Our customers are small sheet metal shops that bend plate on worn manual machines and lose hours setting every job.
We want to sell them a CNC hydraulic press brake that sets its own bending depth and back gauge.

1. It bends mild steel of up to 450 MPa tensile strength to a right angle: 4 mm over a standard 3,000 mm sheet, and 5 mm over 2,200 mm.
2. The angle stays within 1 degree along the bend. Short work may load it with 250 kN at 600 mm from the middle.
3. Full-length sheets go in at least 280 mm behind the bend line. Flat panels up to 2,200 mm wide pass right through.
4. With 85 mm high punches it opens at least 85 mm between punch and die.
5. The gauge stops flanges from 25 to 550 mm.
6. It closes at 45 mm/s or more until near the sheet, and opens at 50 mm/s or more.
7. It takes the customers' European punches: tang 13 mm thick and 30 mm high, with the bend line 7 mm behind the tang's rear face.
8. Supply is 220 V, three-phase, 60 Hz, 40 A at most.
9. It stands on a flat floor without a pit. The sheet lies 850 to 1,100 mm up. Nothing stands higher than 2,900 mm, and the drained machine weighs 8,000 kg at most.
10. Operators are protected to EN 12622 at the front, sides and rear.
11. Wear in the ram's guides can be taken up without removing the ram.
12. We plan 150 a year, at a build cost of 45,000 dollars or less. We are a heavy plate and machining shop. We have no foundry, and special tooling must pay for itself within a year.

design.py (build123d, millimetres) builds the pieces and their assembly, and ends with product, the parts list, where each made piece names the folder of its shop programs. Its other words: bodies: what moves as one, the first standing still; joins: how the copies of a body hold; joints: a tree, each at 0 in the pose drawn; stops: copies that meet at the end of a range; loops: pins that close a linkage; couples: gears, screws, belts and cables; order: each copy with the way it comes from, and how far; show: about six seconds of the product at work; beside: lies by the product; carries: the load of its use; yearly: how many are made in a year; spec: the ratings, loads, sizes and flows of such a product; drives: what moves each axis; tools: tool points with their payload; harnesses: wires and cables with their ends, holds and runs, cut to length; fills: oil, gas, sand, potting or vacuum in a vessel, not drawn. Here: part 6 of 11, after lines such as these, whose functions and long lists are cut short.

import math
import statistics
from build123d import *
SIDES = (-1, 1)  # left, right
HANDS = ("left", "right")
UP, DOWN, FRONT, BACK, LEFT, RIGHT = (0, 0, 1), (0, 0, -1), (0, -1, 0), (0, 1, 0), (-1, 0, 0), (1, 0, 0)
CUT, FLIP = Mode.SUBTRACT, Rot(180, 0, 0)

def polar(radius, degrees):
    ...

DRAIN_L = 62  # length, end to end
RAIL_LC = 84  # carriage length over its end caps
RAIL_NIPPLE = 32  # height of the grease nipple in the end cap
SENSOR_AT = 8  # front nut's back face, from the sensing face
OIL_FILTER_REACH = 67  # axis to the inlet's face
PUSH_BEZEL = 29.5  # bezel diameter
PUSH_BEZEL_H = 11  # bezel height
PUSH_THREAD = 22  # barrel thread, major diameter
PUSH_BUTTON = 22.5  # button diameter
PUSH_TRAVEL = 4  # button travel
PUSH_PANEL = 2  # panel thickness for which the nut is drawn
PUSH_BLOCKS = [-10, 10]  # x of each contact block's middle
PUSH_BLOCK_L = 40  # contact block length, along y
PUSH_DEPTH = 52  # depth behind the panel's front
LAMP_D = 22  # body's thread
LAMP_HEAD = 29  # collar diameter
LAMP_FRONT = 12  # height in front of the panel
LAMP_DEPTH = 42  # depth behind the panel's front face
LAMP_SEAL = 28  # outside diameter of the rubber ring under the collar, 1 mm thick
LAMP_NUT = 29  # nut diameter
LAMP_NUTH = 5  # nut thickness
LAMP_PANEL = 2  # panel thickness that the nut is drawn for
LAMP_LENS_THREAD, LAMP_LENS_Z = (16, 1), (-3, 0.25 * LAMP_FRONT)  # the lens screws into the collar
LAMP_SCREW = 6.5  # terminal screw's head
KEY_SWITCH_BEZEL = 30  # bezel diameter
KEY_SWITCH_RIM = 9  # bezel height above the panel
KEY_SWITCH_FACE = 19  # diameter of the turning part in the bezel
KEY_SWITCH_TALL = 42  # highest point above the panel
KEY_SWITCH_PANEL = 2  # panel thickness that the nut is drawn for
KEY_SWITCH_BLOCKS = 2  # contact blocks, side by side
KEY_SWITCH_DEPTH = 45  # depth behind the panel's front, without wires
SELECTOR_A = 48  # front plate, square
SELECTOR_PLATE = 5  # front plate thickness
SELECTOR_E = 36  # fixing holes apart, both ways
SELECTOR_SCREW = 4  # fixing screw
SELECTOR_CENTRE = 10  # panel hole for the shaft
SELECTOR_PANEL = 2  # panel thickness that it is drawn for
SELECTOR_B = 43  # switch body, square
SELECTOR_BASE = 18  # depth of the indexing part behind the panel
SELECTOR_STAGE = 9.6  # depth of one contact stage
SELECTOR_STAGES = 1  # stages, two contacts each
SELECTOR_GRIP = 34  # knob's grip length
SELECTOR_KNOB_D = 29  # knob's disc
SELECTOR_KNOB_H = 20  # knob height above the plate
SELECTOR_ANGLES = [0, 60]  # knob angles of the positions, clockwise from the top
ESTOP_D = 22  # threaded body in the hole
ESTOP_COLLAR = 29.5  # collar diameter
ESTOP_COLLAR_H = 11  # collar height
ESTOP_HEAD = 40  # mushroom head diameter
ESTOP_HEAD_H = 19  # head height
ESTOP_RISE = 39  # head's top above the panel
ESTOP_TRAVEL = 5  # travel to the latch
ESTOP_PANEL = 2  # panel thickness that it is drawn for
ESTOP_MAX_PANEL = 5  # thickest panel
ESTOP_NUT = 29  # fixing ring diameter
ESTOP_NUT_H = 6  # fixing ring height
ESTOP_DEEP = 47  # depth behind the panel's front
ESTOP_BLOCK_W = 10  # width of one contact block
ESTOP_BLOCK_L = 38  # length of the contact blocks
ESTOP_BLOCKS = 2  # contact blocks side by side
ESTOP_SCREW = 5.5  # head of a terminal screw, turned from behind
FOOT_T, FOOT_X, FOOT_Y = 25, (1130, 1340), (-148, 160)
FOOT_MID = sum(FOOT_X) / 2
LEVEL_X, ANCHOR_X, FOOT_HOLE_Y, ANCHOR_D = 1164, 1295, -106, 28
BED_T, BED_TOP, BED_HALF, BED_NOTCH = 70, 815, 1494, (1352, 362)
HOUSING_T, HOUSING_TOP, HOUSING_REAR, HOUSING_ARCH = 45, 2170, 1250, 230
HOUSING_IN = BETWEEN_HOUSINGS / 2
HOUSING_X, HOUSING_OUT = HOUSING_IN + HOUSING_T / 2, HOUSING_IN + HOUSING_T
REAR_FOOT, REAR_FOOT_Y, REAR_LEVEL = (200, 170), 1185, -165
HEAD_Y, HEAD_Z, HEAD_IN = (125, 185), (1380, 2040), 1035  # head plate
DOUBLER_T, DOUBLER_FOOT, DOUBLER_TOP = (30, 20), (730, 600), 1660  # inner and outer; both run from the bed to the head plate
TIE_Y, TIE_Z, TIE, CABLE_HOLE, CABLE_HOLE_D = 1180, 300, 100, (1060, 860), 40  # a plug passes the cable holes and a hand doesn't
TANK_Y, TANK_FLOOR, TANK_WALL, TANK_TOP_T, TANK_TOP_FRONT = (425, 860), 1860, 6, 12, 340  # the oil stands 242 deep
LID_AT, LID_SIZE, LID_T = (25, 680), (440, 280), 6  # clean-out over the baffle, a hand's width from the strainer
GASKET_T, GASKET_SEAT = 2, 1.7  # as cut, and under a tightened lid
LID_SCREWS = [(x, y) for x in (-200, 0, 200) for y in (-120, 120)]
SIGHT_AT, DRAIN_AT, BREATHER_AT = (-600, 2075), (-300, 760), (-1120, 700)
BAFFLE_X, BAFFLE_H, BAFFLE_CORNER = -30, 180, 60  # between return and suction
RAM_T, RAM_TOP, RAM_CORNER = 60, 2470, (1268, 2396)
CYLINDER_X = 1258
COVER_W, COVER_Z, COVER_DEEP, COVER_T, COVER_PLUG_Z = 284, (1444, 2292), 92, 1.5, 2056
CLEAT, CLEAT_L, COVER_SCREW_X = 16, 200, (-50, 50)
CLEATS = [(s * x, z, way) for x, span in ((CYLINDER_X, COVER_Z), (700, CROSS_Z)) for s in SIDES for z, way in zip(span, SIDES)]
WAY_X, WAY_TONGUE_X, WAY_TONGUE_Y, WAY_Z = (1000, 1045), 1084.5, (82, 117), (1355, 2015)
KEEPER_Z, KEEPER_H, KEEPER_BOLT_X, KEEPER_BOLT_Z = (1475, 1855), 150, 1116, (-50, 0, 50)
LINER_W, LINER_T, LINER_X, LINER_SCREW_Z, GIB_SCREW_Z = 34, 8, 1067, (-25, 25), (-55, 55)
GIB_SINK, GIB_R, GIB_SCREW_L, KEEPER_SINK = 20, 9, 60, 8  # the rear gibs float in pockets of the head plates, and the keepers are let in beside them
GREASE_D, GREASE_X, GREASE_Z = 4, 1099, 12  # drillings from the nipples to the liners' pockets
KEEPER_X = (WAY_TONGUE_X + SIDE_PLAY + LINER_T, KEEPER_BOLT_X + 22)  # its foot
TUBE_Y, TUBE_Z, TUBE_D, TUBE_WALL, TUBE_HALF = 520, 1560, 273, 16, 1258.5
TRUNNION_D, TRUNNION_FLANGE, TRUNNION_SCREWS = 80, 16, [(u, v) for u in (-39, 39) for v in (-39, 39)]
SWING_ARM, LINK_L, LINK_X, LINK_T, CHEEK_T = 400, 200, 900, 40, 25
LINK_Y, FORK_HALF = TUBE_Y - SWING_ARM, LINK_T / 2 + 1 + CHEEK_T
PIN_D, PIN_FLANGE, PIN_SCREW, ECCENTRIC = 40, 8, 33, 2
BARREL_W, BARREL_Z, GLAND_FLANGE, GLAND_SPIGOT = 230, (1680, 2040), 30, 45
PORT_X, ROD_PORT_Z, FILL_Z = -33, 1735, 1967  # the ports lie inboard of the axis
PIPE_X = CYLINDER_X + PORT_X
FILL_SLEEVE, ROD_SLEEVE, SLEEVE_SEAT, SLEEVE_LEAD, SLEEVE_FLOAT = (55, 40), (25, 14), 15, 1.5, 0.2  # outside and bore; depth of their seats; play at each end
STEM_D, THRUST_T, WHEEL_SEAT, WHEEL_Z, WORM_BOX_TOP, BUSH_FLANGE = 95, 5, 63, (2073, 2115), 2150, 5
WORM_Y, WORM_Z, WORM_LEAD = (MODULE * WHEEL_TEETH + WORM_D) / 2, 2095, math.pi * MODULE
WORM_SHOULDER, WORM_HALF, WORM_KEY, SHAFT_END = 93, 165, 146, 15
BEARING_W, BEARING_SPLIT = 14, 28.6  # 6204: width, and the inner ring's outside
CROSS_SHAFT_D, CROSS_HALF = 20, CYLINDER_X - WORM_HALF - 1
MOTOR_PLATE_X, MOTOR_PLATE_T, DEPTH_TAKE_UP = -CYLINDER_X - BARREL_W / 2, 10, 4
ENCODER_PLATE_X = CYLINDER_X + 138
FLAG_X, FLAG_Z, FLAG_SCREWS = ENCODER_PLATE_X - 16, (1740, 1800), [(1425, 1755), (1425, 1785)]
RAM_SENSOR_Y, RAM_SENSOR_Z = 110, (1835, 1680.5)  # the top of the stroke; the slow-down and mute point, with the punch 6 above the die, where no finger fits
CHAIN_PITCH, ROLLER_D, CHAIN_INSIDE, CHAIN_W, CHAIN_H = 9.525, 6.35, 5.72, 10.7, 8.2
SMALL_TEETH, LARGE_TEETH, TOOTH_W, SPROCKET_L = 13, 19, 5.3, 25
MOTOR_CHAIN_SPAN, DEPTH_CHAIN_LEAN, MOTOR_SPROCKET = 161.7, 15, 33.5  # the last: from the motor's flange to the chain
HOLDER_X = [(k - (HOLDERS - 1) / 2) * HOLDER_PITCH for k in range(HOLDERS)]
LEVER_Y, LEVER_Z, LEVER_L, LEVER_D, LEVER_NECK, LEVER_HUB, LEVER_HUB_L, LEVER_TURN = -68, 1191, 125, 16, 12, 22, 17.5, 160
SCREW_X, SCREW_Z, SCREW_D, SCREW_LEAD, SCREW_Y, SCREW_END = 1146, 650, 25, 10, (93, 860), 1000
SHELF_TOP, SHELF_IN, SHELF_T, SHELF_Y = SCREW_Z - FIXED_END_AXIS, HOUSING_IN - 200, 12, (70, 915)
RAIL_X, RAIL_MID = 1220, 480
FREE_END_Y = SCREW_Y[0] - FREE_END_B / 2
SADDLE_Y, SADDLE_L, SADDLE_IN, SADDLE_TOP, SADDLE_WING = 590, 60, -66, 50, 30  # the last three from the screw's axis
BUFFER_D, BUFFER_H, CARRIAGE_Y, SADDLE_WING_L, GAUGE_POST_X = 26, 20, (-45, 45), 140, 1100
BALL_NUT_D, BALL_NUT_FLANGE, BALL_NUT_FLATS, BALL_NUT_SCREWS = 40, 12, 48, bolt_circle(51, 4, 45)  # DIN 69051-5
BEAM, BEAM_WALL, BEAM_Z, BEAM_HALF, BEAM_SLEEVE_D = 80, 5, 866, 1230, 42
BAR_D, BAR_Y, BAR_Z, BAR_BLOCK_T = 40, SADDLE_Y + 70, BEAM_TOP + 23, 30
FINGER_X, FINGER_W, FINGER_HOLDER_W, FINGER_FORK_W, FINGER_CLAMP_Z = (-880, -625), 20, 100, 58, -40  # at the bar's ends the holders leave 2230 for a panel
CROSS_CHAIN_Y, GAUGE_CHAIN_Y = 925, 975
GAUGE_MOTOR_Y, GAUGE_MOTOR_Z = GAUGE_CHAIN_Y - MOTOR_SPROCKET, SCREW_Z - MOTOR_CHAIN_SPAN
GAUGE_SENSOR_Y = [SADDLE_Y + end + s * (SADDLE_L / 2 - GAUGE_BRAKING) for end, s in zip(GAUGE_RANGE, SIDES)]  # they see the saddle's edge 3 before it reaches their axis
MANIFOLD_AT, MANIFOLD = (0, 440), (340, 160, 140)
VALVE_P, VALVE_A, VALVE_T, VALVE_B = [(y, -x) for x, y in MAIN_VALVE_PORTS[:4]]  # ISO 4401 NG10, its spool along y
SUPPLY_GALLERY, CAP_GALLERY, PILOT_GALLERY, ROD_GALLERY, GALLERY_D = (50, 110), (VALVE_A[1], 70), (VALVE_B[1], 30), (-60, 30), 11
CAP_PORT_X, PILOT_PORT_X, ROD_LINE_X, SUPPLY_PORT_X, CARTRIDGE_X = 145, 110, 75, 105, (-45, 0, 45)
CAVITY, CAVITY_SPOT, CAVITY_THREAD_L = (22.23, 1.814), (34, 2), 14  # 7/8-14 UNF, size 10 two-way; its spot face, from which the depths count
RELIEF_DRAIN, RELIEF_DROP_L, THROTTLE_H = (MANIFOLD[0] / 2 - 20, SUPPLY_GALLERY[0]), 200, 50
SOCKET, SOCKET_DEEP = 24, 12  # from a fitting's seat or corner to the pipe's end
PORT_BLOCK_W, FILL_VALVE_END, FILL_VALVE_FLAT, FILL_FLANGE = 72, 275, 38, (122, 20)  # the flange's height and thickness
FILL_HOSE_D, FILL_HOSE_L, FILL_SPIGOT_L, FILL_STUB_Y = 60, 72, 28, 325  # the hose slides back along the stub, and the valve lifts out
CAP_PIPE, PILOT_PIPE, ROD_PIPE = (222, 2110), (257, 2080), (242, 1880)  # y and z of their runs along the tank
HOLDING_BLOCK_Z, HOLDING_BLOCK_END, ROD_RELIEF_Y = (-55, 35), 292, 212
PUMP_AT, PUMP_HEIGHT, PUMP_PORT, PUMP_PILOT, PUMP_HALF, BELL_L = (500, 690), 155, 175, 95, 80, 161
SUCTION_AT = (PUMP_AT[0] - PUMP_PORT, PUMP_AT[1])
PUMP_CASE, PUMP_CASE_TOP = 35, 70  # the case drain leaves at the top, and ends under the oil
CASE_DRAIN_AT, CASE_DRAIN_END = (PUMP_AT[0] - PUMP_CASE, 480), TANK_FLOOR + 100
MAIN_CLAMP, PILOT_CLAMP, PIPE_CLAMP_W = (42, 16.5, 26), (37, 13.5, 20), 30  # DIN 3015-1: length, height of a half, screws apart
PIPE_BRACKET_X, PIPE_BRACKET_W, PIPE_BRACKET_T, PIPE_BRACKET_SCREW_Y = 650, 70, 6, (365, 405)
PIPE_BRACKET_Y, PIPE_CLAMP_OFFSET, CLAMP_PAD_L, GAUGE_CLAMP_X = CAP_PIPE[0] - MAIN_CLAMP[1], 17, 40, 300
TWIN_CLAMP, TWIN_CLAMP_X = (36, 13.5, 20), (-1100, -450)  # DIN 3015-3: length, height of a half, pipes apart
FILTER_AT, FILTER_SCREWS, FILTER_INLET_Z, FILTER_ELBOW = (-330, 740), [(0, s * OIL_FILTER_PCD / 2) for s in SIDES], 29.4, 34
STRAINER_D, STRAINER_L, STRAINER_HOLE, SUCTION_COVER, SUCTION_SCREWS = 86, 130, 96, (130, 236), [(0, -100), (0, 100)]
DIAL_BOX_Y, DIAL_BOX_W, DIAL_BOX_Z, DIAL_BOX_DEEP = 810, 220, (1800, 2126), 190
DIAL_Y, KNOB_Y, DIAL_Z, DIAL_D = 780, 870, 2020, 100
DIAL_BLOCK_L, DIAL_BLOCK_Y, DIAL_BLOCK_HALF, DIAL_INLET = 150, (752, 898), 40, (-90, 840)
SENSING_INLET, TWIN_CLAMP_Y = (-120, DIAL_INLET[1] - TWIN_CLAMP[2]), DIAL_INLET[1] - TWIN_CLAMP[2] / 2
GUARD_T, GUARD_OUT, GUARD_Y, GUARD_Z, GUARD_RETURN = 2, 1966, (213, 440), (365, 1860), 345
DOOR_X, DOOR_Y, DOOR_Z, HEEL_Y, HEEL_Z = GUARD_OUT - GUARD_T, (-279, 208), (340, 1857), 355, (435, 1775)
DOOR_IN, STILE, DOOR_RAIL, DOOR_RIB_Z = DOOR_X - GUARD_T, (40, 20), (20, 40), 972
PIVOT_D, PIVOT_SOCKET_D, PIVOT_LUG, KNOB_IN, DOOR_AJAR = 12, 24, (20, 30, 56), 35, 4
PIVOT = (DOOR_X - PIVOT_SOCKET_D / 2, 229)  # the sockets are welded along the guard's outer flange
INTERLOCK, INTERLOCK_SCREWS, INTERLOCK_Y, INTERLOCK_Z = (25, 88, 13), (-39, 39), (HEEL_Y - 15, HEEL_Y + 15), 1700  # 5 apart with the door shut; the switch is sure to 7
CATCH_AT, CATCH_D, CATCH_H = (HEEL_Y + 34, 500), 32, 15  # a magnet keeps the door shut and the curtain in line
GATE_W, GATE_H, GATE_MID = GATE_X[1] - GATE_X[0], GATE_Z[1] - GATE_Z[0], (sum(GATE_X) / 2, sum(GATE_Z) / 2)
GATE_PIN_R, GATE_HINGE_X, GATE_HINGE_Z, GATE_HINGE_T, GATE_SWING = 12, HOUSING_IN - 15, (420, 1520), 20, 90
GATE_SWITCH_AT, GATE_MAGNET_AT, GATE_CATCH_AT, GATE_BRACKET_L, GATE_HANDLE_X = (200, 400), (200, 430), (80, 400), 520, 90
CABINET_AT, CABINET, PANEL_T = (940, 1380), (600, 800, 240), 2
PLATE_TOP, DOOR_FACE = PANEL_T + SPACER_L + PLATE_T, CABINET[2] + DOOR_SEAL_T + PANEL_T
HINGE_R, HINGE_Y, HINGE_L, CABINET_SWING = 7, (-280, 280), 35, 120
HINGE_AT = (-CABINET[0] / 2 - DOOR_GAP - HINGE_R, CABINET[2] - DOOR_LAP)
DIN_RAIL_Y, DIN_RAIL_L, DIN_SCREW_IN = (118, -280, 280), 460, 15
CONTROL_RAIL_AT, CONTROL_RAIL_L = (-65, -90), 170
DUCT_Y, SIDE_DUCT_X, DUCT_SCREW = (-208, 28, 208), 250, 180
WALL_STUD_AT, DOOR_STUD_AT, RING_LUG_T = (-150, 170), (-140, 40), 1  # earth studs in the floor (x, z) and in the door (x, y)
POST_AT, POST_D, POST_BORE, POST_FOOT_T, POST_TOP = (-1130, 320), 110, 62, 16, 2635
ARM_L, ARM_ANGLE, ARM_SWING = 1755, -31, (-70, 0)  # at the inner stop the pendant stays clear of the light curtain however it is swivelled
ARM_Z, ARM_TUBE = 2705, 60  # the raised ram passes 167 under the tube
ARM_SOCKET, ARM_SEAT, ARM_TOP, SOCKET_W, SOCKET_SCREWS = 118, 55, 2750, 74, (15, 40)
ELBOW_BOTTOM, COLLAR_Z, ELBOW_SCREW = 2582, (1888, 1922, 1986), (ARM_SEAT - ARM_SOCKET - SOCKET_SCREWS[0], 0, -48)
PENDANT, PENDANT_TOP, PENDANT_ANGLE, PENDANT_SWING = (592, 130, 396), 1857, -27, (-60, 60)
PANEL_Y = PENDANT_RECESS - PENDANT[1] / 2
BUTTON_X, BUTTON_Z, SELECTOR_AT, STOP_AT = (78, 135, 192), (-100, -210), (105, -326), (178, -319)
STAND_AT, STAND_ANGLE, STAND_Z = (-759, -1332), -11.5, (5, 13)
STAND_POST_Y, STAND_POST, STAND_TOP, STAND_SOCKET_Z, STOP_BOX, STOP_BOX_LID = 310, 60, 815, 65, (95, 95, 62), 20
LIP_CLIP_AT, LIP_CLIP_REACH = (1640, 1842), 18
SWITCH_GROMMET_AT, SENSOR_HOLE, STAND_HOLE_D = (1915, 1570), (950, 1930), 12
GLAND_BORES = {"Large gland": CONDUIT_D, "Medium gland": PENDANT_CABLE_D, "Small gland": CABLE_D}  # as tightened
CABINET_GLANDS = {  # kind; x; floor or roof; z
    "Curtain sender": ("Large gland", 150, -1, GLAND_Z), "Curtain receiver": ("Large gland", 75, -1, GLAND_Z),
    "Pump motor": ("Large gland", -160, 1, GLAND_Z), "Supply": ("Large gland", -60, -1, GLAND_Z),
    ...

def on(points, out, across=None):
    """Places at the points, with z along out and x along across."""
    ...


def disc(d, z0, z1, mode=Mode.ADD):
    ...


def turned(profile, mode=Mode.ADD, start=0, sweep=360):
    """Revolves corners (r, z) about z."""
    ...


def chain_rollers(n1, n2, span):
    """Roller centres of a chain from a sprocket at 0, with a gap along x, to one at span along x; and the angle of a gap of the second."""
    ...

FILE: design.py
def make_push_barrel():
    with BuildPart() as barrel:
        with Locations((0, 0, PUSH_BEZEL_H / 2)):
            Cylinder(PUSH_BEZEL / 2, PUSH_BEZEL_H)
        chamfer(barrel.edges().sort_by(Axis.Z)[-1], 2.2)
        with Locations((0, 0, -9)):
            Cylinder(PUSH_THREAD / 2, 18)
        with Locations((0, 0, 1)):
            Cylinder(PUSH_BUTTON / 2 + 0.15, 20, align=(Align.CENTER, Align.CENTER, Align.MIN), mode=Mode.SUBTRACT)
        with Locations((0, PUSH_THREAD / 2, -0.8)):
            Box(3, 2.4, 1.6)  # key for the notch in the panel
    return barrel.part


def make_push_button():
    with BuildPart() as button:
        with Locations((0, 0, 1.2 + PUSH_TRAVEL)):
            Cylinder(PUSH_BUTTON / 2, PUSH_BEZEL_H - 1.2 - PUSH_TRAVEL, align=(Align.CENTER, Align.CENTER, Align.MIN))
        fillet(button.edges().sort_by(Axis.Z)[-1], 0.8)
    return button.part


def make_push_nut():
    with BuildPart() as nut:
        with BuildSketch(Plane.XY.offset(-PUSH_PANEL)):
            Circle(14)
            with PolarLocations(14, 12):
                Circle(1, mode=Mode.SUBTRACT)  # grips for the ring spanner
            Circle(PUSH_THREAD / 2 + 0.05, mode=Mode.SUBTRACT)
        extrude(amount=-5)
    return nut.part


def make_push_blocks():
    with BuildPart() as blocks:
        with BuildSketch(Plane.XY.offset(-14)):
            RectangleRounded(30, PUSH_BLOCK_L, 2)  # collar that clips on the barrel
        extrude(amount=-10)
        with Locations((0, 0, -14)):
            Cylinder(PUSH_THREAD / 2 + 0.05, 8, mode=Mode.SUBTRACT)
        with Locations(*[(x, 0, -12 - PUSH_DEPTH / 2) for x in PUSH_BLOCKS]):
            Box(9.6, PUSH_BLOCK_L - 2, PUSH_DEPTH - 24)
        with Locations(*[(x, s * (PUSH_BLOCK_L / 2 - 6), -PUSH_DEPTH) for x in PUSH_BLOCKS for s in (-1, 1)]):
            Cylinder(3.3, 8, mode=Mode.SUBTRACT)  # terminal screws
        with Locations(*[(x, s * (PUSH_BLOCK_L / 2 - 6), -PUSH_DEPTH + 3) for x in PUSH_BLOCKS for s in (-1, 1)]):
            Cylinder(2.8, 2.4)
            Box(6, 0.8, 1.2, align=(Align.CENTER, Align.CENTER, Align.MAX), mode=Mode.SUBTRACT)
    return blocks.part


def make_lamp_body():
    with BuildPart() as body:
        Cylinder(LAMP_HEAD / 2, 0.25 * LAMP_FRONT, align=(Align.CENTER, Align.CENTER, Align.MIN))
        Cylinder(LAMP_D / 2, LAMP_DEPTH, align=(Align.CENTER, Align.CENTER, Align.MAX))
        with BuildSketch():
            Circle(LAMP_HEAD / 2 + 1)
            Circle(LAMP_SEAL / 2, mode=Mode.SUBTRACT)
        extrude(amount=1, mode=Mode.SUBTRACT)  # the rubber ring, drawn with the body
        with Locations((-LAMP_D / 2 - 1, 0, -LAMP_DEPTH), (LAMP_D / 2 + 1, 0, -LAMP_DEPTH)):  # a bay for each terminal, with a wall between
            Box(LAMP_D, 0.62 * LAMP_D, 9, align=(Align.CENTER, Align.CENTER, Align.MIN), mode=Mode.SUBTRACT)
        disc(LAMP_LENS_THREAD[0], *LAMP_LENS_Z, CUT)
    return body.part


def make_lamp_lens():
    with BuildPart() as lens:
        with Locations((0, 0, 0.25 * LAMP_FRONT)):
            Cylinder(LAMP_HEAD / 2 - 1, 0.75 * LAMP_FRONT, align=(Align.CENTER, Align.CENTER, Align.MIN))
        fillet(lens.edges().group_by(Axis.Z)[-1], 0.3 * LAMP_FRONT)
        disc(LAMP_LENS_THREAD[0], *LAMP_LENS_Z)
    return lens.part


def make_lamp_nut():
    with BuildPart() as nut:
        with Locations((0, 0, -LAMP_PANEL)):
            Cylinder(LAMP_NUT / 2, LAMP_NUTH, align=(Align.CENTER, Align.CENTER, Align.MAX))
            Cylinder(LAMP_D / 2 + 0.05, LAMP_NUTH, align=(Align.CENTER, Align.CENTER, Align.MAX), mode=Mode.SUBTRACT)
        with Locations((0, 0, -LAMP_PANEL - LAMP_NUTH / 2)):
            with PolarLocations(LAMP_NUT / 2 + 0.5, 12):  # finger grips
                Cylinder(1.5, LAMP_NUTH, mode=Mode.SUBTRACT)
    return nut.part


def make_lamp_terminals():
    with BuildPart() as screws:
        with Locations((-LAMP_D / 4 - 0.5, 0, 9 - LAMP_DEPTH), (LAMP_D / 4 + 0.5, 0, 9 - LAMP_DEPTH)):
            Box(LAMP_SCREW, 0.55 * LAMP_D, 1, align=(Align.CENTER, Align.CENTER, Align.MAX))  # clamping plate
            Cylinder(LAMP_SCREW / 2, 4, align=(Align.CENTER, Align.CENTER, Align.MAX))
        with Locations((-LAMP_D / 4 - 0.5, 0, 5 - LAMP_DEPTH), (LAMP_D / 4 + 0.5, 0, 5 - LAMP_DEPTH)):
            Box(LAMP_SCREW, 0.8, 2.4, mode=Mode.SUBTRACT)
    return screws.part


def make_key_switch_head():
    with BuildPart() as head:
        with Locations((0, 0, KEY_SWITCH_RIM / 2)):
            Cylinder(KEY_SWITCH_BEZEL / 2, KEY_SWITCH_RIM)
        chamfer(head.edges().group_by(Axis.Z)[-1], 1.5)
        with Locations((0, 0, -8)):
            Cylinder(11, 16)  # M22 barrel through the panel
        with Locations((0, 11.5, -0.4 * KEY_SWITCH_PANEL)):
            Box(3, 2.4, 0.8 * KEY_SWITCH_PANEL)  # lug that sits in the hole's notch
        with Locations((0, 0, KEY_SWITCH_RIM / 2 + 1)):
            Cylinder(KEY_SWITCH_FACE / 2 + 0.15, KEY_SWITCH_RIM - 2, mode=Mode.SUBTRACT)  # pocket for the turning part
        with Locations((0, 0, -9)):
            Cylinder(8, 14, mode=Mode.SUBTRACT)
        turned([(10.4, -14.5), (12, -14.5), (12, -13), (10.4, -13)], CUT)  # the carrier snaps in here
    return head.part


def make_key_switch_nut():
    with BuildPart() as nut:
        with Locations((0, 0, -KEY_SWITCH_PANEL - 2.5)):
            Cylinder(14.3, 5)
            Cylinder(11, 5, mode=Mode.SUBTRACT)
            with PolarLocations(14.6, 12):
                Cylinder(1.2, 5, mode=Mode.SUBTRACT)  # grips for the ring spanner
    return nut.part


def make_key_switch_lock():
    with BuildPart() as lock:
        with Locations((0, 0, KEY_SWITCH_RIM / 2 + 1.75)):
            Cylinder(KEY_SWITCH_FACE / 2, KEY_SWITCH_RIM - 0.5)
        chamfer(lock.edges().group_by(Axis.Z)[-1], 0.6)
        with Locations((0, 0, (KEY_SWITCH_RIM + KEY_SWITCH_TALL) / 2 - 6)):
            Box(2, 8, KEY_SWITCH_TALL - KEY_SWITCH_RIM - 12)  # the key's blade
        with BuildSketch(Plane.YZ):
            with Locations((0, KEY_SWITCH_TALL - 10)):
                RectangleRounded(24, 20, 7)
            with Locations((0, KEY_SWITCH_TALL - 5)):
                Circle(2.5, mode=Mode.SUBTRACT)  # for a key ring
        extrude(amount=1, both=True)
    return lock.part


def make_key_switch_contacts():
    deep = KEY_SWITCH_DEPTH - 20
    with BuildPart() as block:
        with Locations((0, 0, -16)):
            Box(30, 34, 8)  # carrier, clamped on the barrel
        with Locations((0, 0, -14)):
            Cylinder(11.05, 4, mode=Mode.SUBTRACT)
        with Locations((0, 0, -20 - deep / 2)):
            with GridLocations(20, 1, KEY_SWITCH_BLOCKS, 1):
                Box(9.8, 40, deep)
        with Locations((0, 0, -KEY_SWITCH_DEPTH)):
            with GridLocations(20, 30, KEY_SWITCH_BLOCKS, 2):
                Cylinder(3.3, 8, mode=Mode.SUBTRACT)
        with Locations((0, 0, -KEY_SWITCH_DEPTH + 3)):
            with GridLocations(20, 30, KEY_SWITCH_BLOCKS, 2):
                Cylinder(2.9, 2)  # terminal screws
                with Locations((0, 0, -1)):
                    Box(5, 0.8, 1.2, mode=Mode.SUBTRACT)
        with Locations((0, 0, -KEY_SWITCH_DEPTH + 8)):
            with GridLocations(20, 40, KEY_SWITCH_BLOCKS, 2):
                Box(5, 8, 4, mode=Mode.SUBTRACT)  # wire entries
        turned([(10.5, -14.5), (11.1, -14.5), (11.1, -13)])
    return block.part


def make_selector_plate():
    with BuildPart() as plate:
        with Locations((0, 0, SELECTOR_PLATE / 2)):
            Box(SELECTOR_A, SELECTOR_A, SELECTOR_PLATE)
        fillet(plate.edges().filter_by(Axis.Z), 3)
        fillet(plate.edges().group_by(Axis.Z)[-1], 1)
        with Locations((0, 0, SELECTOR_PLATE)):
            Cylinder(SELECTOR_KNOB_D / 2 + 0.5, 3, mode=Mode.SUBTRACT)  # the knob's seat
            for a in SELECTOR_ANGLES:  # a mark for each position
                with Locations(Location((0, 0, 0), (0, 0, -a))):
                    with Locations((0, SELECTOR_KNOB_D / 2 + 2.8, 0)):
                        Box(1, 3, 0.8, mode=Mode.SUBTRACT)
        Cylinder(SELECTOR_CENTRE / 2 - 1, 4 * SELECTOR_PLATE, mode=Mode.SUBTRACT)
        with GridLocations(SELECTOR_E, SELECTOR_E, 2, 2):
            Cylinder(SELECTOR_SCREW / 2 + 0.1, 4 * SELECTOR_PLATE, mode=Mode.SUBTRACT)
            with Locations((0, 0, SELECTOR_PLATE)):
                Cylinder(SELECTOR_SCREW + 0.1, 5, mode=Mode.SUBTRACT)
    return plate.part


def make_selector_body():
    with BuildPart() as body:
        with Locations((0, 0, -SELECTOR_PANEL - SELECTOR_BASE / 2)):
            Box(SELECTOR_B, SELECTOR_B, SELECTOR_BASE)
        fillet(body.edges().filter_by(Axis.Z), 4)
        for k in range(SELECTOR_STAGES):
            z = -SELECTOR_PANEL - SELECTOR_BASE - k * SELECTOR_STAGE
            with BuildSketch(Plane.XY.offset(z)):
                RectangleRounded(SELECTOR_B - 3, SELECTOR_B - 3, 2)
            extrude(amount=-0.6)
            with BuildSketch(Plane.XY.offset(z - 0.6)):
                RectangleRounded(SELECTOR_B, SELECTOR_B - 3, 2)
            extrude(amount=0.6 - SELECTOR_STAGE)
            with Locations(*[(x * SELECTOR_B / 2, y * SELECTOR_B / 4, z - SELECTOR_STAGE / 2) for x in (-1, 1) for y in (-1, 1)]):
                Box(9, 0.2 * SELECTOR_B, SELECTOR_STAGE - 2.6, mode=Mode.SUBTRACT)  # room for the wires
        with BuildSketch(Plane.XY.offset(-SELECTOR_PANEL - SELECTOR_BASE - SELECTOR_STAGES * SELECTOR_STAGE)):
            RectangleRounded(SELECTOR_B - 6, SELECTOR_B - 6, 3)
        extrude(amount=-2)
        with Locations((0, 0, -SELECTOR_PANEL)):
            Cylinder(SELECTOR_CENTRE / 2 - 2, 2 * SELECTOR_PLATE + 1, mode=Mode.SUBTRACT)  # the shaft's socket
            with GridLocations(SELECTOR_E, SELECTOR_E, 2, 2):
                Cylinder(SELECTOR_SCREW / 2 + 0.03, 24, mode=Mode.SUBTRACT)  # threads for the fixing screws, 12 deep
    return body.part


def make_selector_knob():
    with BuildPart() as knob:
        with Locations((0, 0, SELECTOR_PLATE + 1)):
            Cylinder(SELECTOR_KNOB_D / 2, 4.6)
        with BuildSketch(Plane.XY.offset(SELECTOR_PLATE + 3)):
            SlotOverall(SELECTOR_GRIP, 0.27 * SELECTOR_KNOB_D, rotation=90)
        extrude(amount=SELECTOR_KNOB_H - 3, taper=3)
        fillet(knob.edges().group_by(Axis.Z)[-1], 1)
        with Locations((0, 0.3 * SELECTOR_GRIP, SELECTOR_PLATE + SELECTOR_KNOB_H)):
            Box(1.2, 0.3 * SELECTOR_GRIP, 0.8, mode=Mode.SUBTRACT)  # pointer line
        with Locations((0, 0, -SELECTOR_PANEL / 2)):
            Cylinder(SELECTOR_CENTRE / 2 - 2.1, 2 * SELECTOR_PLATE + SELECTOR_PANEL)  # shaft into the switch
    return knob.part

def make_estop_body():
    with BuildPart() as body:
        Cylinder(ESTOP_COLLAR / 2, ESTOP_COLLAR_H, align=(Align.CENTER, Align.CENTER, Align.MIN))
        fillet(body.edges().group_by(Axis.Z)[-1], 1.2)
        Cylinder(ESTOP_D / 2, ESTOP_MAX_PANEL + ESTOP_NUT_H + 2, rotation=(180, 0, 0), align=(Align.CENTER, Align.CENTER, Align.MIN))
        with Locations((0, 0, ESTOP_COLLAR_H)):
            Cylinder(0.41 * ESTOP_D + 0.15, 2 * ESTOP_TRAVEL + 2, mode=Mode.SUBTRACT)  # the head's stem slides here
    return body.part


def make_estop_head():
    with BuildPart() as head:
        with Locations((0, 0, ESTOP_RISE - ESTOP_HEAD_H / 2)):
            Cylinder(ESTOP_HEAD / 2, ESTOP_HEAD_H)
        fillet(head.edges().group_by(Axis.Z)[-1], 0.5 * ESTOP_HEAD_H)
        fillet(head.edges().group_by(Axis.Z)[0], 1.5)
        with Locations((0, 0, ESTOP_COLLAR_H - 0.8)):
            Cylinder(0.41 * ESTOP_D, ESTOP_RISE - ESTOP_COLLAR_H - 2, align=(Align.CENTER, Align.CENTER, Align.MIN))
        with BuildSketch(Plane.XY.offset(ESTOP_RISE)):  # arrows that show the way to turn
            for a in (0, 120, 240):
                SlotArc(CenterArc((0, 0), 0.19 * ESTOP_HEAD, a, 60), 0.035 * ESTOP_HEAD)
                with Locations(Location((0.19 * ESTOP_HEAD * math.cos(math.radians(a)), 0.19 * ESTOP_HEAD * math.sin(math.radians(a)), 0), (0, 0, a + 30))):
                    RegularPolygon(0.07 * ESTOP_HEAD, 3)
        extrude(amount=-0.7, mode=Mode.SUBTRACT)
    return head.part


def make_estop_nut():
    with BuildPart() as nut:
        with Locations((0, 0, -ESTOP_PANEL - ESTOP_NUT_H / 2)):
            Cylinder(ESTOP_NUT / 2, ESTOP_NUT_H)
            with PolarLocations(ESTOP_NUT / 2, 12):
                Cylinder(0.05 * ESTOP_NUT, ESTOP_NUT_H, mode=Mode.SUBTRACT)
            Cylinder(ESTOP_D / 2, ESTOP_NUT_H, mode=Mode.SUBTRACT)
    return nut.part


def make_estop_contacts():
    top = -ESTOP_MAX_PANEL - ESTOP_NUT_H - 2
    with BuildPart() as contacts:
        with Locations((0, 0, top - 3)):
            Box(ESTOP_COLLAR, ESTOP_COLLAR, 6)  # coupling on the body's end
        fillet(contacts.edges().filter_by(Axis.Z), 2)
        with Locations((0, 0, (top - 6 - ESTOP_DEEP) / 2)):
            with GridLocations(ESTOP_BLOCK_W, 0, ESTOP_BLOCKS, 1):
                Box(ESTOP_BLOCK_W - 0.3, ESTOP_BLOCK_L, ESTOP_DEEP + top - 6)
        with GridLocations(ESTOP_BLOCK_W, ESTOP_BLOCK_L, ESTOP_BLOCKS, 2):
            with Locations((0, 0, 8 - ESTOP_DEEP)):
                Box(4.5, 12, 4.5, mode=Mode.SUBTRACT)  # the wire goes in at the block's end
        with GridLocations(ESTOP_BLOCK_W, ESTOP_BLOCK_L - 10, ESTOP_BLOCKS, 2):
            with Locations((0, 0, -ESTOP_DEEP)):
                Cylinder(ESTOP_SCREW / 2 + 0.5, 6, mode=Mode.SUBTRACT)
            with Locations((0, 0, 2.2 - ESTOP_DEEP)):
                Cylinder(ESTOP_SCREW / 2, 2.4)  # terminal screw, sunk
            with Locations((0, 0, 1 - ESTOP_DEEP)):
                Box(ESTOP_SCREW, 1, 1.6, mode=Mode.SUBTRACT)
    return contacts.part


# ---- Where the copies stand

DRAIN_PLACE = on([(*DRAIN_AT, TANK_FLOOR - 30 - DRAIN_L / 2)], BACK, DOWN)[0]

COVER_EDGES = [Pos(x, -RAM_T / 2 - CLEAT / 2, z) * Rot(0, 90 - 90 * way, 0) for x, z, way in CLEATS]
COVER_EDGES += [Pos(-HOUSING_OUT - CLEAT / 2, DIAL_BOX_Y, z) * Rot(0, 0, -90) * Rot(0, 90 - 90 * way, 0) for z, way in zip(DIAL_BOX_Z, SIDES)]
CYLINDERS = [Pos(s * CYLINDER_X, 0, 0) for s in SIDES]
GUIDES = [Pos(0, 0, z) * Rot(0, 90 - 90 * s, 0) for s in SIDES for z in KEEPER_Z]
GIBS = [g * on([(LINER_X, HEAD_Y[0], 0)], FRONT, UP)[0] for g in GUIDES]
LINERS = [g * on([p], way, UP)[0] for p, way in (((LINER_X, WAY_TONGUE_Y[0] - 0.1 - LINER_T, 0), BACK),
                                                ((KEEPER_X[0], sum(WAY_TONGUE_Y) / 2, 0), LEFT)) for g in GUIDES]
LOWER_PINS = [on([(s * (LINK_X - FORK_HALF), LINK_Y, TUBE_Z)], (s, 0, 0), BACK)[0] for s in SIDES]
UPPER_PINS = [Pos(0, -ECCENTRIC, LINK_L) * p for p in LOWER_PINS]

DEPTH_WAY = (0, *polar(1, 90 - DEPTH_CHAIN_LEAN))  # from the worm to its motor
DEPTH_MOTOR_AT = (WORM_Y + MOTOR_CHAIN_SPAN * DEPTH_WAY[1], WORM_Z + MOTOR_CHAIN_SPAN * DEPTH_WAY[2])
DEPTH_MOTOR = on([(MOTOR_PLATE_X, *DEPTH_MOTOR_AT)], LEFT, FRONT)[0]
DEPTH_CHAIN = on([(MOTOR_PLATE_X - MOTOR_SPROCKET, WORM_Y, WORM_Z)], RIGHT, DEPTH_WAY)[0]
AT_SMALL_SPROCKET = Pos(MOTOR_CHAIN_SPAN, 0, 0) * Rot(0, 0, chain_rollers(LARGE_TEETH, SMALL_TEETH, MOTOR_CHAIN_SPAN)[1])
AT_MOTOR_SHAFT = AT_SMALL_SPROCKET * Pos(0, 0, MOTOR_SPROCKET) * FLIP * Rot(0, 0, -90)
CROSS_SHAFT = on([(0, WORM_Y, WORM_Z)], RIGHT, DEPTH_WAY)[0]
WORMS = [CROSS_SHAFT * Pos(0, 0, s * CYLINDER_X) for s in SIDES]
WORM_BEARINGS = [w * Pos(0, 0, z) for w in WORMS for z in (-WORM_SHOULDER - BEARING_W, WORM_SHOULDER)]
BEARING_CAPS = [c * on([(s * BARREL_W / 2, WORM_Y, WORM_Z)], (s, 0, 0), BACK)[0] for c in CYLINDERS for s in SIDES]
COUPLINGS = [CROSS_SHAFT * Pos(0, 0, s * CROSS_HALF) * turn for s in SIDES for turn in (FLIP, Pos())]
DEPTH_ENCODER = on([(ENCODER_PLATE_X + 0.5, WORM_Y, WORM_Z)], LEFT, UP)[0]
RAM_SENSORS = on([(FLAG_X + 5, RAM_SENSOR_Y, z) for z in RAM_SENSOR_Z], LEFT)

STATIONS = [Pos(x, 0, 0) for x in HOLDER_X]
LEVERS = on([(x, LEVER_Y, LEVER_Z) for x in HOLDER_X], FRONT, RIGHT)
HALF_TURNS = [Rot(0, 0, 0), Rot(0, 0, 180)]

SCREW_TURNS = ((2 * SCREW_X / CHAIN_PITCH % 1 - 1) * 360 / LARGE_TEETH, 0)  # as the cross chain times them
BALL_SCREWS = [on([(s * SCREW_X, 0, SCREW_Z)], BACK, DOWN)[0] * Rot(0, 0, turn) for s, turn in zip(SIDES, SCREW_TURNS)]
BALL_NUTS = on([(s * SCREW_X, SADDLE_Y + SADDLE_L / 2, SCREW_Z) for s in SIDES], BACK, RIGHT)
FIXED_ENDS, FREE_ENDS = [on([(s * SCREW_X, y, SCREW_Z) for s in SIDES], FRONT, RIGHT) for y in (SCREW_Y[1], FREE_END_Y)]
SADDLES = [Pos(s * SCREW_X, SADDLE_Y, SCREW_Z) * Rot(0, 0, 90 - 90 * s) for s in SIDES]
FINGERS = [Pos(x, BAR_Y, BAR_Z) for x in FINGER_X]
BAR_BLOCKS = [Pos(s * (BEAM_HALF - BAR_BLOCK_T / 2), BAR_Y, BAR_Z) for s in SIDES]
GAUGE_MOTOR = on([(SCREW_X, GAUGE_MOTOR_Y, GAUGE_MOTOR_Z)], BACK, DOWN)[0]
MOTOR_CHAINS = [DEPTH_CHAIN, *on([(SCREW_X, GAUGE_CHAIN_Y, SCREW_Z)], FRONT, DOWN)]
LARGE_SPROCKETS = MOTOR_CHAINS + [b * Pos(0, 0, CROSS_CHAIN_Y) for b in BALL_SCREWS]
SMALL_SPROCKETS = [c * AT_SMALL_SPROCKET for c in MOTOR_CHAINS]
ENCODERS = [DEPTH_ENCODER, *on([(-SCREW_X, GAUGE_CHAIN_Y + 3.5, SCREW_Z)], FRONT, UP)]
SENSORS = RAM_SENSORS + on([(-SHELF_IN - SENSOR_AT, y, SCREW_Z) for y in GAUGE_SENSOR_Y], LEFT)

MANIFOLD_PLACE = Pos(*MANIFOLD_AT, HOUSING_TOP)
RAM_LUGS = [Pos(s * LINK_X, LINK_Y - ECCENTRIC, TUBE_Z + LINK_L) * Rot(0, 90 - 90 * s, 0) for s in SIDES]
MANIFOLD_TOP = MANIFOLD_PLACE * Pos(0, 0, MANIFOLD[2])
CAP_PORTS, PILOT_PORTS, ROD_PORTS, (RETURN_PORT, PRESSURE_PORT) = [[MANIFOLD_TOP * Pos(s * x, y) for s in SIDES] for x, (y, z) in (
    (CAP_PORT_X, CAP_GALLERY), (PILOT_PORT_X, PILOT_GALLERY), (ROD_LINE_X, ROD_GALLERY), (SUPPLY_PORT_X, SUPPLY_GALLERY))]
SEATED = Pos(0, 0, -CAVITY_SPOT[1])
CARTRIDGES = [MANIFOLD_PLACE * p * SEATED for p in on([(x, -MANIFOLD[1] / 2, ROD_GALLERY[1]) for x in CARTRIDGE_X], FRONT)]
MANIFOLD_PLUGS = (on([(MANIFOLD[0] / 2, *g) for g in (CAP_GALLERY, PILOT_GALLERY, ROD_GALLERY)], RIGHT)
                  + on([(-MANIFOLD[0] / 2, *g) for g in (PILOT_GALLERY, ROD_GALLERY, SUPPLY_GALLERY)], LEFT)
                  + on([(x, MANIFOLD[1] / 2, SUPPLY_GALLERY[1]) for x, y in (VALVE_P, VALVE_T)], BACK))
FILL_INLETS, FILL_PILOTS = [[Pos(s * PIPE_X, y, FILL_Z + FILL_VALVE_FLAT) for s in SIDES] for y, z in (CAP_PIPE, PILOT_PIPE)]
PUMP = on([(*PUMP_AT, HOUSING_TOP + PUMP_HEIGHT)], RIGHT, BACK)[0]
PUMP_MOTOR = PUMP * Pos(0, 0, BELL_L) * FLIP * Rot(0, 0, -90)
PUMP_OUTLET, PUMP_CONTROL, PUMP_INLET, PUMP_DRAIN = [Pos(PUMP_AT[0] - x, PUMP_AT[1], HOUSING_TOP + PUMP_HEIGHT + z) for x, z in (
    (PUMP_PORT, PUMP_HALF), (PUMP_PILOT, PUMP_HALF + 25), (PUMP_PORT, 14 - PUMP_HALF), (PUMP_CASE, PUMP_CASE_TOP))]
FILTER_INLET = (FILTER_AT[0] + OIL_FILTER_REACH, FILTER_AT[1], HOUSING_TOP + FILTER_INLET_Z)
DIAL_FACE = -HOUSING_OUT - DIAL_BLOCK_L
PRESSURE_VALVE = on([(DIAL_FACE, KNOB_Y, DIAL_Z)], LEFT)[0] * SEATED
DIAL_PORT, SENSING_PORT = [Pos(x - HOUSING_OUT, y, DIAL_Z + DIAL_BLOCK_HALF) for x, y in (DIAL_INLET, SENSING_INLET)]
SENSING_ELBOW = MANIFOLD_PLACE * on([(-MANIFOLD[0] / 2, *CAP_GALLERY)], LEFT, UP)[0]
VALVE_SEAT = MANIFOLD_TOP * Pos(0, 0, THROTTLE_H)
HOLDING_BLOCKS = [Pos(s * PIPE_X, 0, ROD_PORT_Z) for s in SIDES]
HOLDING_PORTS = [b * Pos(0, ROD_PIPE[0], HOLDING_BLOCK_Z[1]) for b in HOLDING_BLOCKS]
FILL_SLEEVES, ROD_SLEEVES = [on([(s * PIPE_X, HEAD_Y[0] - SLEEVE_SEAT + SLEEVE_FLOAT, z) for s in SIDES], BACK) for z in (FILL_Z, ROD_PORT_Z)]


def pipe_run(start, rise, end, level=None):
    """Corners of a pipe that rises from one upright fitting and drops into another, on the way running along x at a lower level."""
    (x0, y0, z0), (x1, y1, z1) = start.position, end.position
    middle = [(x0, y1, z0 + rise), (x0, y1, level), (x1, y1, level)] if level else [(x1, y1, z0 + rise)]
    return [(x0, y0, z0 + SOCKET), (x0, y0, z0 + rise), *middle, (x1, y1, z1 + SOCKET)]


CAP_RUN = pipe_run(CAP_PORTS[1], 105, FILL_INLETS[1], CAP_PIPE[1])
PILOT_RUN = pipe_run(PILOT_PORTS[1], 80, FILL_PILOTS[1], PILOT_PIPE[1])
ROD_RUN = pipe_run(ROD_PORTS[1], 105, HOLDING_PORTS[1], ROD_PIPE[1])
PRESSURE_RUN = pipe_run(PUMP_OUTLET, 100, PRESSURE_PORT)
RETURN_RUN = pipe_run(RETURN_PORT, 115, Pos(FILTER_INLET) * Pos(FILTER_ELBOW, 0, 0))
GAUGE_RUN = pipe_run(PUMP_CONTROL, 75, DIAL_PORT, HOUSING_TOP + PILOT_CLAMP[1])
SENSING_RUN = pipe_run(SENSING_ELBOW * Pos(0, 0, FILTER_ELBOW), 90, SENSING_PORT, HOUSING_TOP + TWIN_CLAMP[1])
CASE_DRAIN_RUN = pipe_run(PUMP_DRAIN, 100, Pos(*CASE_DRAIN_AT, CASE_DRAIN_END - SOCKET))
PIPE_BRACKETS = [Pos(s * PIPE_BRACKET_X, 0, 0) for s in SIDES]
CAP_CLAMPS, PILOT_CLAMPS, ROD_CLAMPS = [[b * on([(x, *run)], BACK, UP)[0] for b in PIPE_BRACKETS] for x, run in (
    (-PIPE_CLAMP_OFFSET, CAP_PIPE), (PIPE_CLAMP_OFFSET, PILOT_PIPE), (0, ROD_PIPE))]
LARGE_CLAMPS, SMALL_CLAMPS = CAP_CLAMPS + ROD_CLAMPS, PILOT_CLAMPS + on([(GAUGE_CLAMP_X, *GAUGE_RUN[3][1:])], UP, BACK)
TWIN_CLAMPS = on([(x, TWIN_CLAMP_Y, HOUSING_TOP + TWIN_CLAMP[1]) for x in TWIN_CLAMP_X], UP, BACK)

DOORS = [Pos(s * PIVOT[0], PIVOT[1]) * Rot(0, 0, s * DOOR_AJAR) * Pos(-s * PIVOT[0], -PIVOT[1]) for s in SIDES]


def ajar(places):
    """Places on the shut doors, swung out with them."""
    return [DOORS[place.position.X > 0] * place for place in places]


PIVOT_LUGS = ajar([on([(s * PIVOT[0], PIVOT[1], z)], (0, 0, -way), (-s, 0, 0))[0] for s in SIDES for z, way in zip(HEEL_Z, SIDES)])
DOOR_MAGNETS, DOOR_SWITCHES = [[on([(s * x, y, INTERLOCK_Z)], (-s, 0, 0), BACK)[0] for s in SIDES] for x, y in zip((DOOR_IN, DOOR_X), INTERLOCK_Y)]
DOOR_CATCHES = [on([(s * DOOR_X, *CATCH_AT)], (-s, 0, 0))[0] for s in SIDES]

GATES = [on([(s * GATE_MID[0], HOUSING_REAR, GATE_MID[1])], FRONT, (-s, 0, 0))[0] for s in SIDES]
GATE_PINS = [Pos(s * GATE_HINGE_X, HOUSING_REAR + GATE_PIN_R, z) for s in SIDES for z in GATE_HINGE_Z]
GATE_SWITCHES, GATE_CATCHES = [on([(s * x, HOUSING_REAR - COVER_T - CATCH_H, z) for s in SIDES], BACK, UP) for x, z in (GATE_SWITCH_AT, GATE_CATCH_AT)]
GATE_MAGNETS = on([(s * GATE_MAGNET_AT[0], HOUSING_REAR - COVER_T, GATE_MAGNET_AT[1]) for s in SIDES], FRONT, UP)
IN_CABINET = on([(-HOUSING_OUT, *CABINET_AT)], LEFT, FRONT)[0]
ON_PLATE, ON_DOOR = IN_CABINET * Pos(0, 0, PLATE_TOP), IN_CABINET * Pos(0, 0, DOOR_FACE)
POWER_RAIL, *TERMINAL_RAILS = DIN_RAILS = [ON_PLATE * Pos(0, y) for y in DIN_RAIL_Y]
CONTROL_RAIL = ON_PLATE * Pos(0, CONTROL_RAIL_AT[1])
DUCTS, SIDE_DUCTS = [ON_PLATE * Pos(0, y) for y in DUCT_Y], [ON_PLATE * Pos(s * SIDE_DUCT_X, 0) * Rot(0, 0, 90) for s in SIDES]
CABINET_FLOOR = IN_CABINET * Pos(0, PANEL_T - CABINET[1] / 2)
IN_DOOR = ON_DOOR * Pos(0, 0, -PANEL_T)
EARTH_STUDS = [CABINET_FLOOR * on([(WALL_STUD_AT[0], 0, WALL_STUD_AT[1])], BACK, LEFT)[0], IN_DOOR * on([(*DOOR_STUD_AT, 0)], DOWN, BACK)[0]]  # the wire leaves along x
HINGES = [IN_CABINET * Pos(HINGE_AT[0], y, HINGE_AT[1]) for y in HINGE_Y]
ARM = Pos(*POST_AT, 0) * Rot(0, 0, ARM_ANGLE)
ARM_END = ARM * Pos(ARM_L, 0, 0)
ARM_TUBE_L, DROP_TUBE_L = ARM_L - 2 * (ARM_SOCKET - ARM_SEAT), ELBOW_BOTTOM - COLLAR_Z[2] + 2 * ARM_SEAT
ARM_TUBE_PLACE, DROP_TUBE_PLACE = ARM * Pos(ARM_SOCKET - ARM_SEAT, 0, ARM_Z) * Rot(0, 90, 0), ARM_END * Pos(0, 0, COLLAR_Z[2] - ARM_SEAT)
IN_PENDANT = ARM_END * Pos(0, 0, PENDANT_TOP) * Rot(0, 0, PENDANT_ANGLE - ARM_ANGLE)
PENDANT_HALVES = [IN_PENDANT * Pos(0, 0, -PENDANT[2] / 2) * Rot(0, a, 0) for a in (0, 180)]
ON_PANEL = IN_PENDANT * on([(0, PANEL_Y, 0)], FRONT, RIGHT)[0]
PUMP_STOP, PUMP_START, POWER_LAMP, CYCLE_START, RESET, MODE_KEY = [ON_PANEL * Pos(x, y) for y in BUTTON_Z for x in BUTTON_X]
PUSH_BUTTONS = [PUMP_STOP, PUMP_START, CYCLE_START, RESET]
STAND = Pos(*STAND_AT, 0) * Rot(0, 0, STAND_ANGLE)
ON_STAND, ON_POST = STAND * Pos(0, 0, STAND_Z[1]), STAND * Pos(0, STAND_POST_Y, STAND_TOP)
STOP_BUTTONS = [ON_PANEL * Pos(*STOP_AT), ON_POST * Pos(0, 0, STOP_BOX[2])]

GLANDS = {name: IN_CABINET * on([(x, way * CABINET[1] / 2, z)], (0, way, 0))[0] for name, (kind, x, way, z) in CABINET_GLANDS.items()}
GLAND_CABLES = {kind: [name for name, gland in CABINET_GLANDS.items() if gland[0] == kind] for kind in GLAND_BORES}
STAND_SOCKET = STAND * on([(0, STAND_POST_Y + STAND_POST / 2, STAND_SOCKET_Z)], BACK)[0]
LIP_CLIP = on([(-LIP_CLIP_AT[0], GUARD_Y[0] + GUARD_T, LIP_CLIP_AT[1])], BACK, LEFT)[0]


def bridge(base, at, out, along, frame=Pos()):
    return base, frame * on([at], out, along)[0]


BRIDGES = {  # what each is welded to, and where
    "Tie bridge": {
        "sender": bridge("Left housing", (-HOUSING_OUT, 560, 1100), LEFT, DOWN),
        "receiver": bridge("Right housing", (HOUSING_OUT, 740, 1060), RIGHT, BACK),
        "pedals low": bridge("Left housing", (-HOUSING_OUT, 290, 260), LEFT, BACK),
        "pedals high": bridge("Left housing", (-HOUSING_OUT, 880, 600), LEFT, UP),
        "depth rear": bridge("Left housing", (-HOUSING_OUT, 975, 2025), LEFT, UP),
        "depth front": bridge("Left housing", (-HOUSING_OUT, 610, 2145), LEFT, FRONT),
        "tank top": bridge("Tank top", (-720, 720, HOUSING_TOP), UP, FRONT),
        "manifold": bridge("Tank top", (-330, 560, HOUSING_TOP), UP, RIGHT),
        **{f"tie top {k}": bridge("Rear tie", (x, TIE_Y, TIE_Z + TIE / 2), UP, LEFT) for k, x in enumerate((800, 0, -800), 1)},
        **{f"tie front {k}": bridge("Rear tie", (x, TIE_Y - TIE / 2, TIE_Z), FRONT, RIGHT) for k, x in enumerate((-800, 0, 800), 1)},
        **{f"tank low {k}": bridge("Tank", (x, TANK_Y[1], TANK_FLOOR + 40), BACK, RIGHT) for k, x in enumerate((-880, -150, 600), 1)},
        "tank high": bridge("Tank", (-940, TANK_Y[1], TANK_FLOOR + 90), BACK, RIGHT),
        **{f"tank floor {k}": bridge("Tank", (x, TANK_Y[1] - 25, TANK_FLOOR), DOWN, RIGHT) for k, x in enumerate((-945, -315, 315, 945), 1)},
        **{f"ram {k}": bridge("Right housing", (HOUSING_OUT, y, SENSOR_HOLE[1]), RIGHT, FRONT) for k, y in enumerate((720, 300), 1)},
        **{f"shelf {k}": bridge("Left shelf", (-SHELF_IN - 60, y, SHELF_TOP - SHELF_T), DOWN, FRONT) for k, y in enumerate((830, 290), 1)},
        "gauge": bridge("Left housing", (-HOUSING_IN, 1060, 755), RIGHT, DOWN),
        "arm rear": bridge("Left housing", (-HOUSING_X, 760, HOUSING_TOP), UP, FRONT),
        "arm front": bridge("Tank top", (-1010, 430, HOUSING_TOP), UP, FRONT),
        "holding": bridge("Left housing", (-HOUSING_IN, 900, 1770), RIGHT, FRONT),
        **{f"holding {k}": bridge("Tank", (x, 600, TANK_FLOOR), DOWN, RIGHT) for k, x in enumerate((-1000, 0, 1000), 1)},
        "holding rear": bridge("Left housing", (-HOUSING_IN, 1160, 1880), RIGHT, DOWN),
        **{f"gate {k}": bridge("Rear tie", (x, TIE_Y + 30, TIE_Z + TIE / 2), UP, RIGHT) for k, x in enumerate((-950, -420, 290), 1)},
    },
    "Guard tie bridge": {
        "guard high": bridge("Left guard", (-1715, GUARD_Y[1] - GUARD_T, 1640), FRONT, DOWN),
        "guard low": bridge("Left guard", (-1655, GUARD_Y[1] - GUARD_T, 1190), FRONT, DOWN),
        "left switch low": bridge("Left guard", (-1560, GUARD_Y[1], 1000), BACK, UP),
        **{f"{hand} switch": bridge(f"{hand.title()} guard", (s * 1760, GUARD_Y[1], SWITCH_GROMMET_AT[1]), BACK, RIGHT) for hand, s in zip(HANDS, SIDES)},
        **{f"{hand} {member}": bridge(f"Door {member}-{k + 1}", (s * x, y, z), out, along, DOORS[k])
           for k, (hand, s) in enumerate(zip(HANDS, SIDES)) for member, (x, y, z), out, along in (
               ("stile", (DOOR_IN - STILE[0] / 2, DOOR_Y[0] + STILE[1], 830), BACK, UP), ("rib", (DOOR_IN - 10, 60, DOOR_RIB_Z - 10), DOWN, BACK))},
    },
    "Cabinet tie bridge": {"floor": bridge("Cabinet", (-235, 0, 120), BACK, UP, CABINET_FLOOR),
                           "door 1": bridge("Cabinet door", (-255, 60, 0), DOWN, BACK, IN_DOOR), "door 2": bridge("Cabinet door", (0, 150, 0), DOWN, RIGHT, IN_DOOR)},
    "Pendant tie bridge": {"panel": bridge("Pendant panel", (42, -140, -PANEL_T), DOWN, FRONT, ON_PANEL)},
}

GREASE_POINTS = {
    "gib": [g * Pos(0, 0, -GIB_SINK) * FLIP for g in GIBS],
    "guide": [g * on([(GREASE_X, HEAD_Y[1], GREASE_Z)], BACK)[0] for g in GUIDES],
    "trunnion": [on([(s * (HOUSING_OUT + TRUNNION_FLANGE), TUBE_Y, TUBE_Z)], (s, 0, 0))[0] for s in SIDES],
    "worm": [c * Pos(0, WORM_Y, WORM_BOX_TOP) for c in CYLINDERS],
    "gauge": [on([(s * RAIL_X, SADDLE_Y + y + way * RAIL_LC / 2, SHELF_TOP + RAIL_NIPPLE)], (0, way, 0))[0] for s in SIDES for y, way in zip(CARRIAGE_Y, SIDES)]
        + [n * on([(0, -BALL_NUT_FLATS / 2, BALL_NUT_FLANGE / 2)], FRONT)[0] for n in BALL_NUTS],
}

PLACES = {
    "Bed": [Pos()],
    "Left housing": [Pos(-HOUSING_X, 0, 0)],
    "Right housing": [Pos(HOUSING_X, 0, 0)],
    "Throat doubler": [Pos(s * (HOUSING_IN - DOUBLER_T[0] / 2), 0, 0) for s in SIDES],
    "Outer doubler": [Pos(s * (HOUSING_OUT + DOUBLER_T[1] / 2), 0, 0) for s in SIDES],
    "Left head plate": [Pos(-CYLINDER_X, 0, 0)],
    "Right head plate": [Pos(CYLINDER_X, 0, 0)],
    "Front foot": [Pos(s * FOOT_MID, 0, FOOT_T / 2) * Rot(0, 90 - 90 * s, 0) for s in SIDES],
    "Rear foot": [Pos(s * HOUSING_OUT, REAR_FOOT_Y, 0) * Rot(0, 0, 90 - 90 * s) for s in SIDES],
    "Gusset": [Pos(s * FOOT_MID, -BED_T / 2, FOOT_T) for s in SIDES],
    "Rear tie": on([(-HOUSING_IN, TIE_Y, TIE_Z)], RIGHT, BACK),
    "Tank": [Pos()],
    "Tank baffle": [Pos(BAFFLE_X, 0, 0)],
    "Tank top": [Pos(0, 0, HOUSING_TOP)],
    "Fill stub": on([(s * PIPE_X, FILL_STUB_Y, FILL_Z) for s in SIDES], BACK),
    "Relief drop pipe": [Pos(*MANIFOLD_AT, HOUSING_TOP - TANK_TOP_T - RELIEF_DROP_L) * Pos(*RELIEF_DRAIN)],
    "Drain nipple": [Pos(*DRAIN_AT, TANK_FLOOR)],
    "Levelling screw": [Pos(s * x, y, 80) for x, y in ((LEVEL_X, FOOT_HOLE_Y), (HOUSING_OUT + REAR_LEVEL, REAR_FOOT_Y)) for s in SIDES],
    "Bed plug": on([(-SCREW_X, -BED_T / 2, SCREW_Z)], FRONT),
    "Lid gasket": [Pos(*LID_AT, HOUSING_TOP)],
    "Tank lid": [Pos(*LID_AT, HOUSING_TOP + GASKET_SEAT)],

    "Lid screw": [Pos(*LID_AT, HOUSING_TOP + GASKET_SEAT + LID_T) * Pos(x, y) for x, y in LID_SCREWS]
        + [Pos(*SUCTION_AT, HOUSING_TOP + GASKET_SEAT + LID_T) * Pos(x, y) for x, y in SUCTION_SCREWS]
        + [Pos(*FILTER_AT, HOUSING_TOP + 9) * Pos(x, y) for x, y in FILTER_SCREWS],
    "Breather": [Pos(*BREATHER_AT, HOUSING_TOP)],
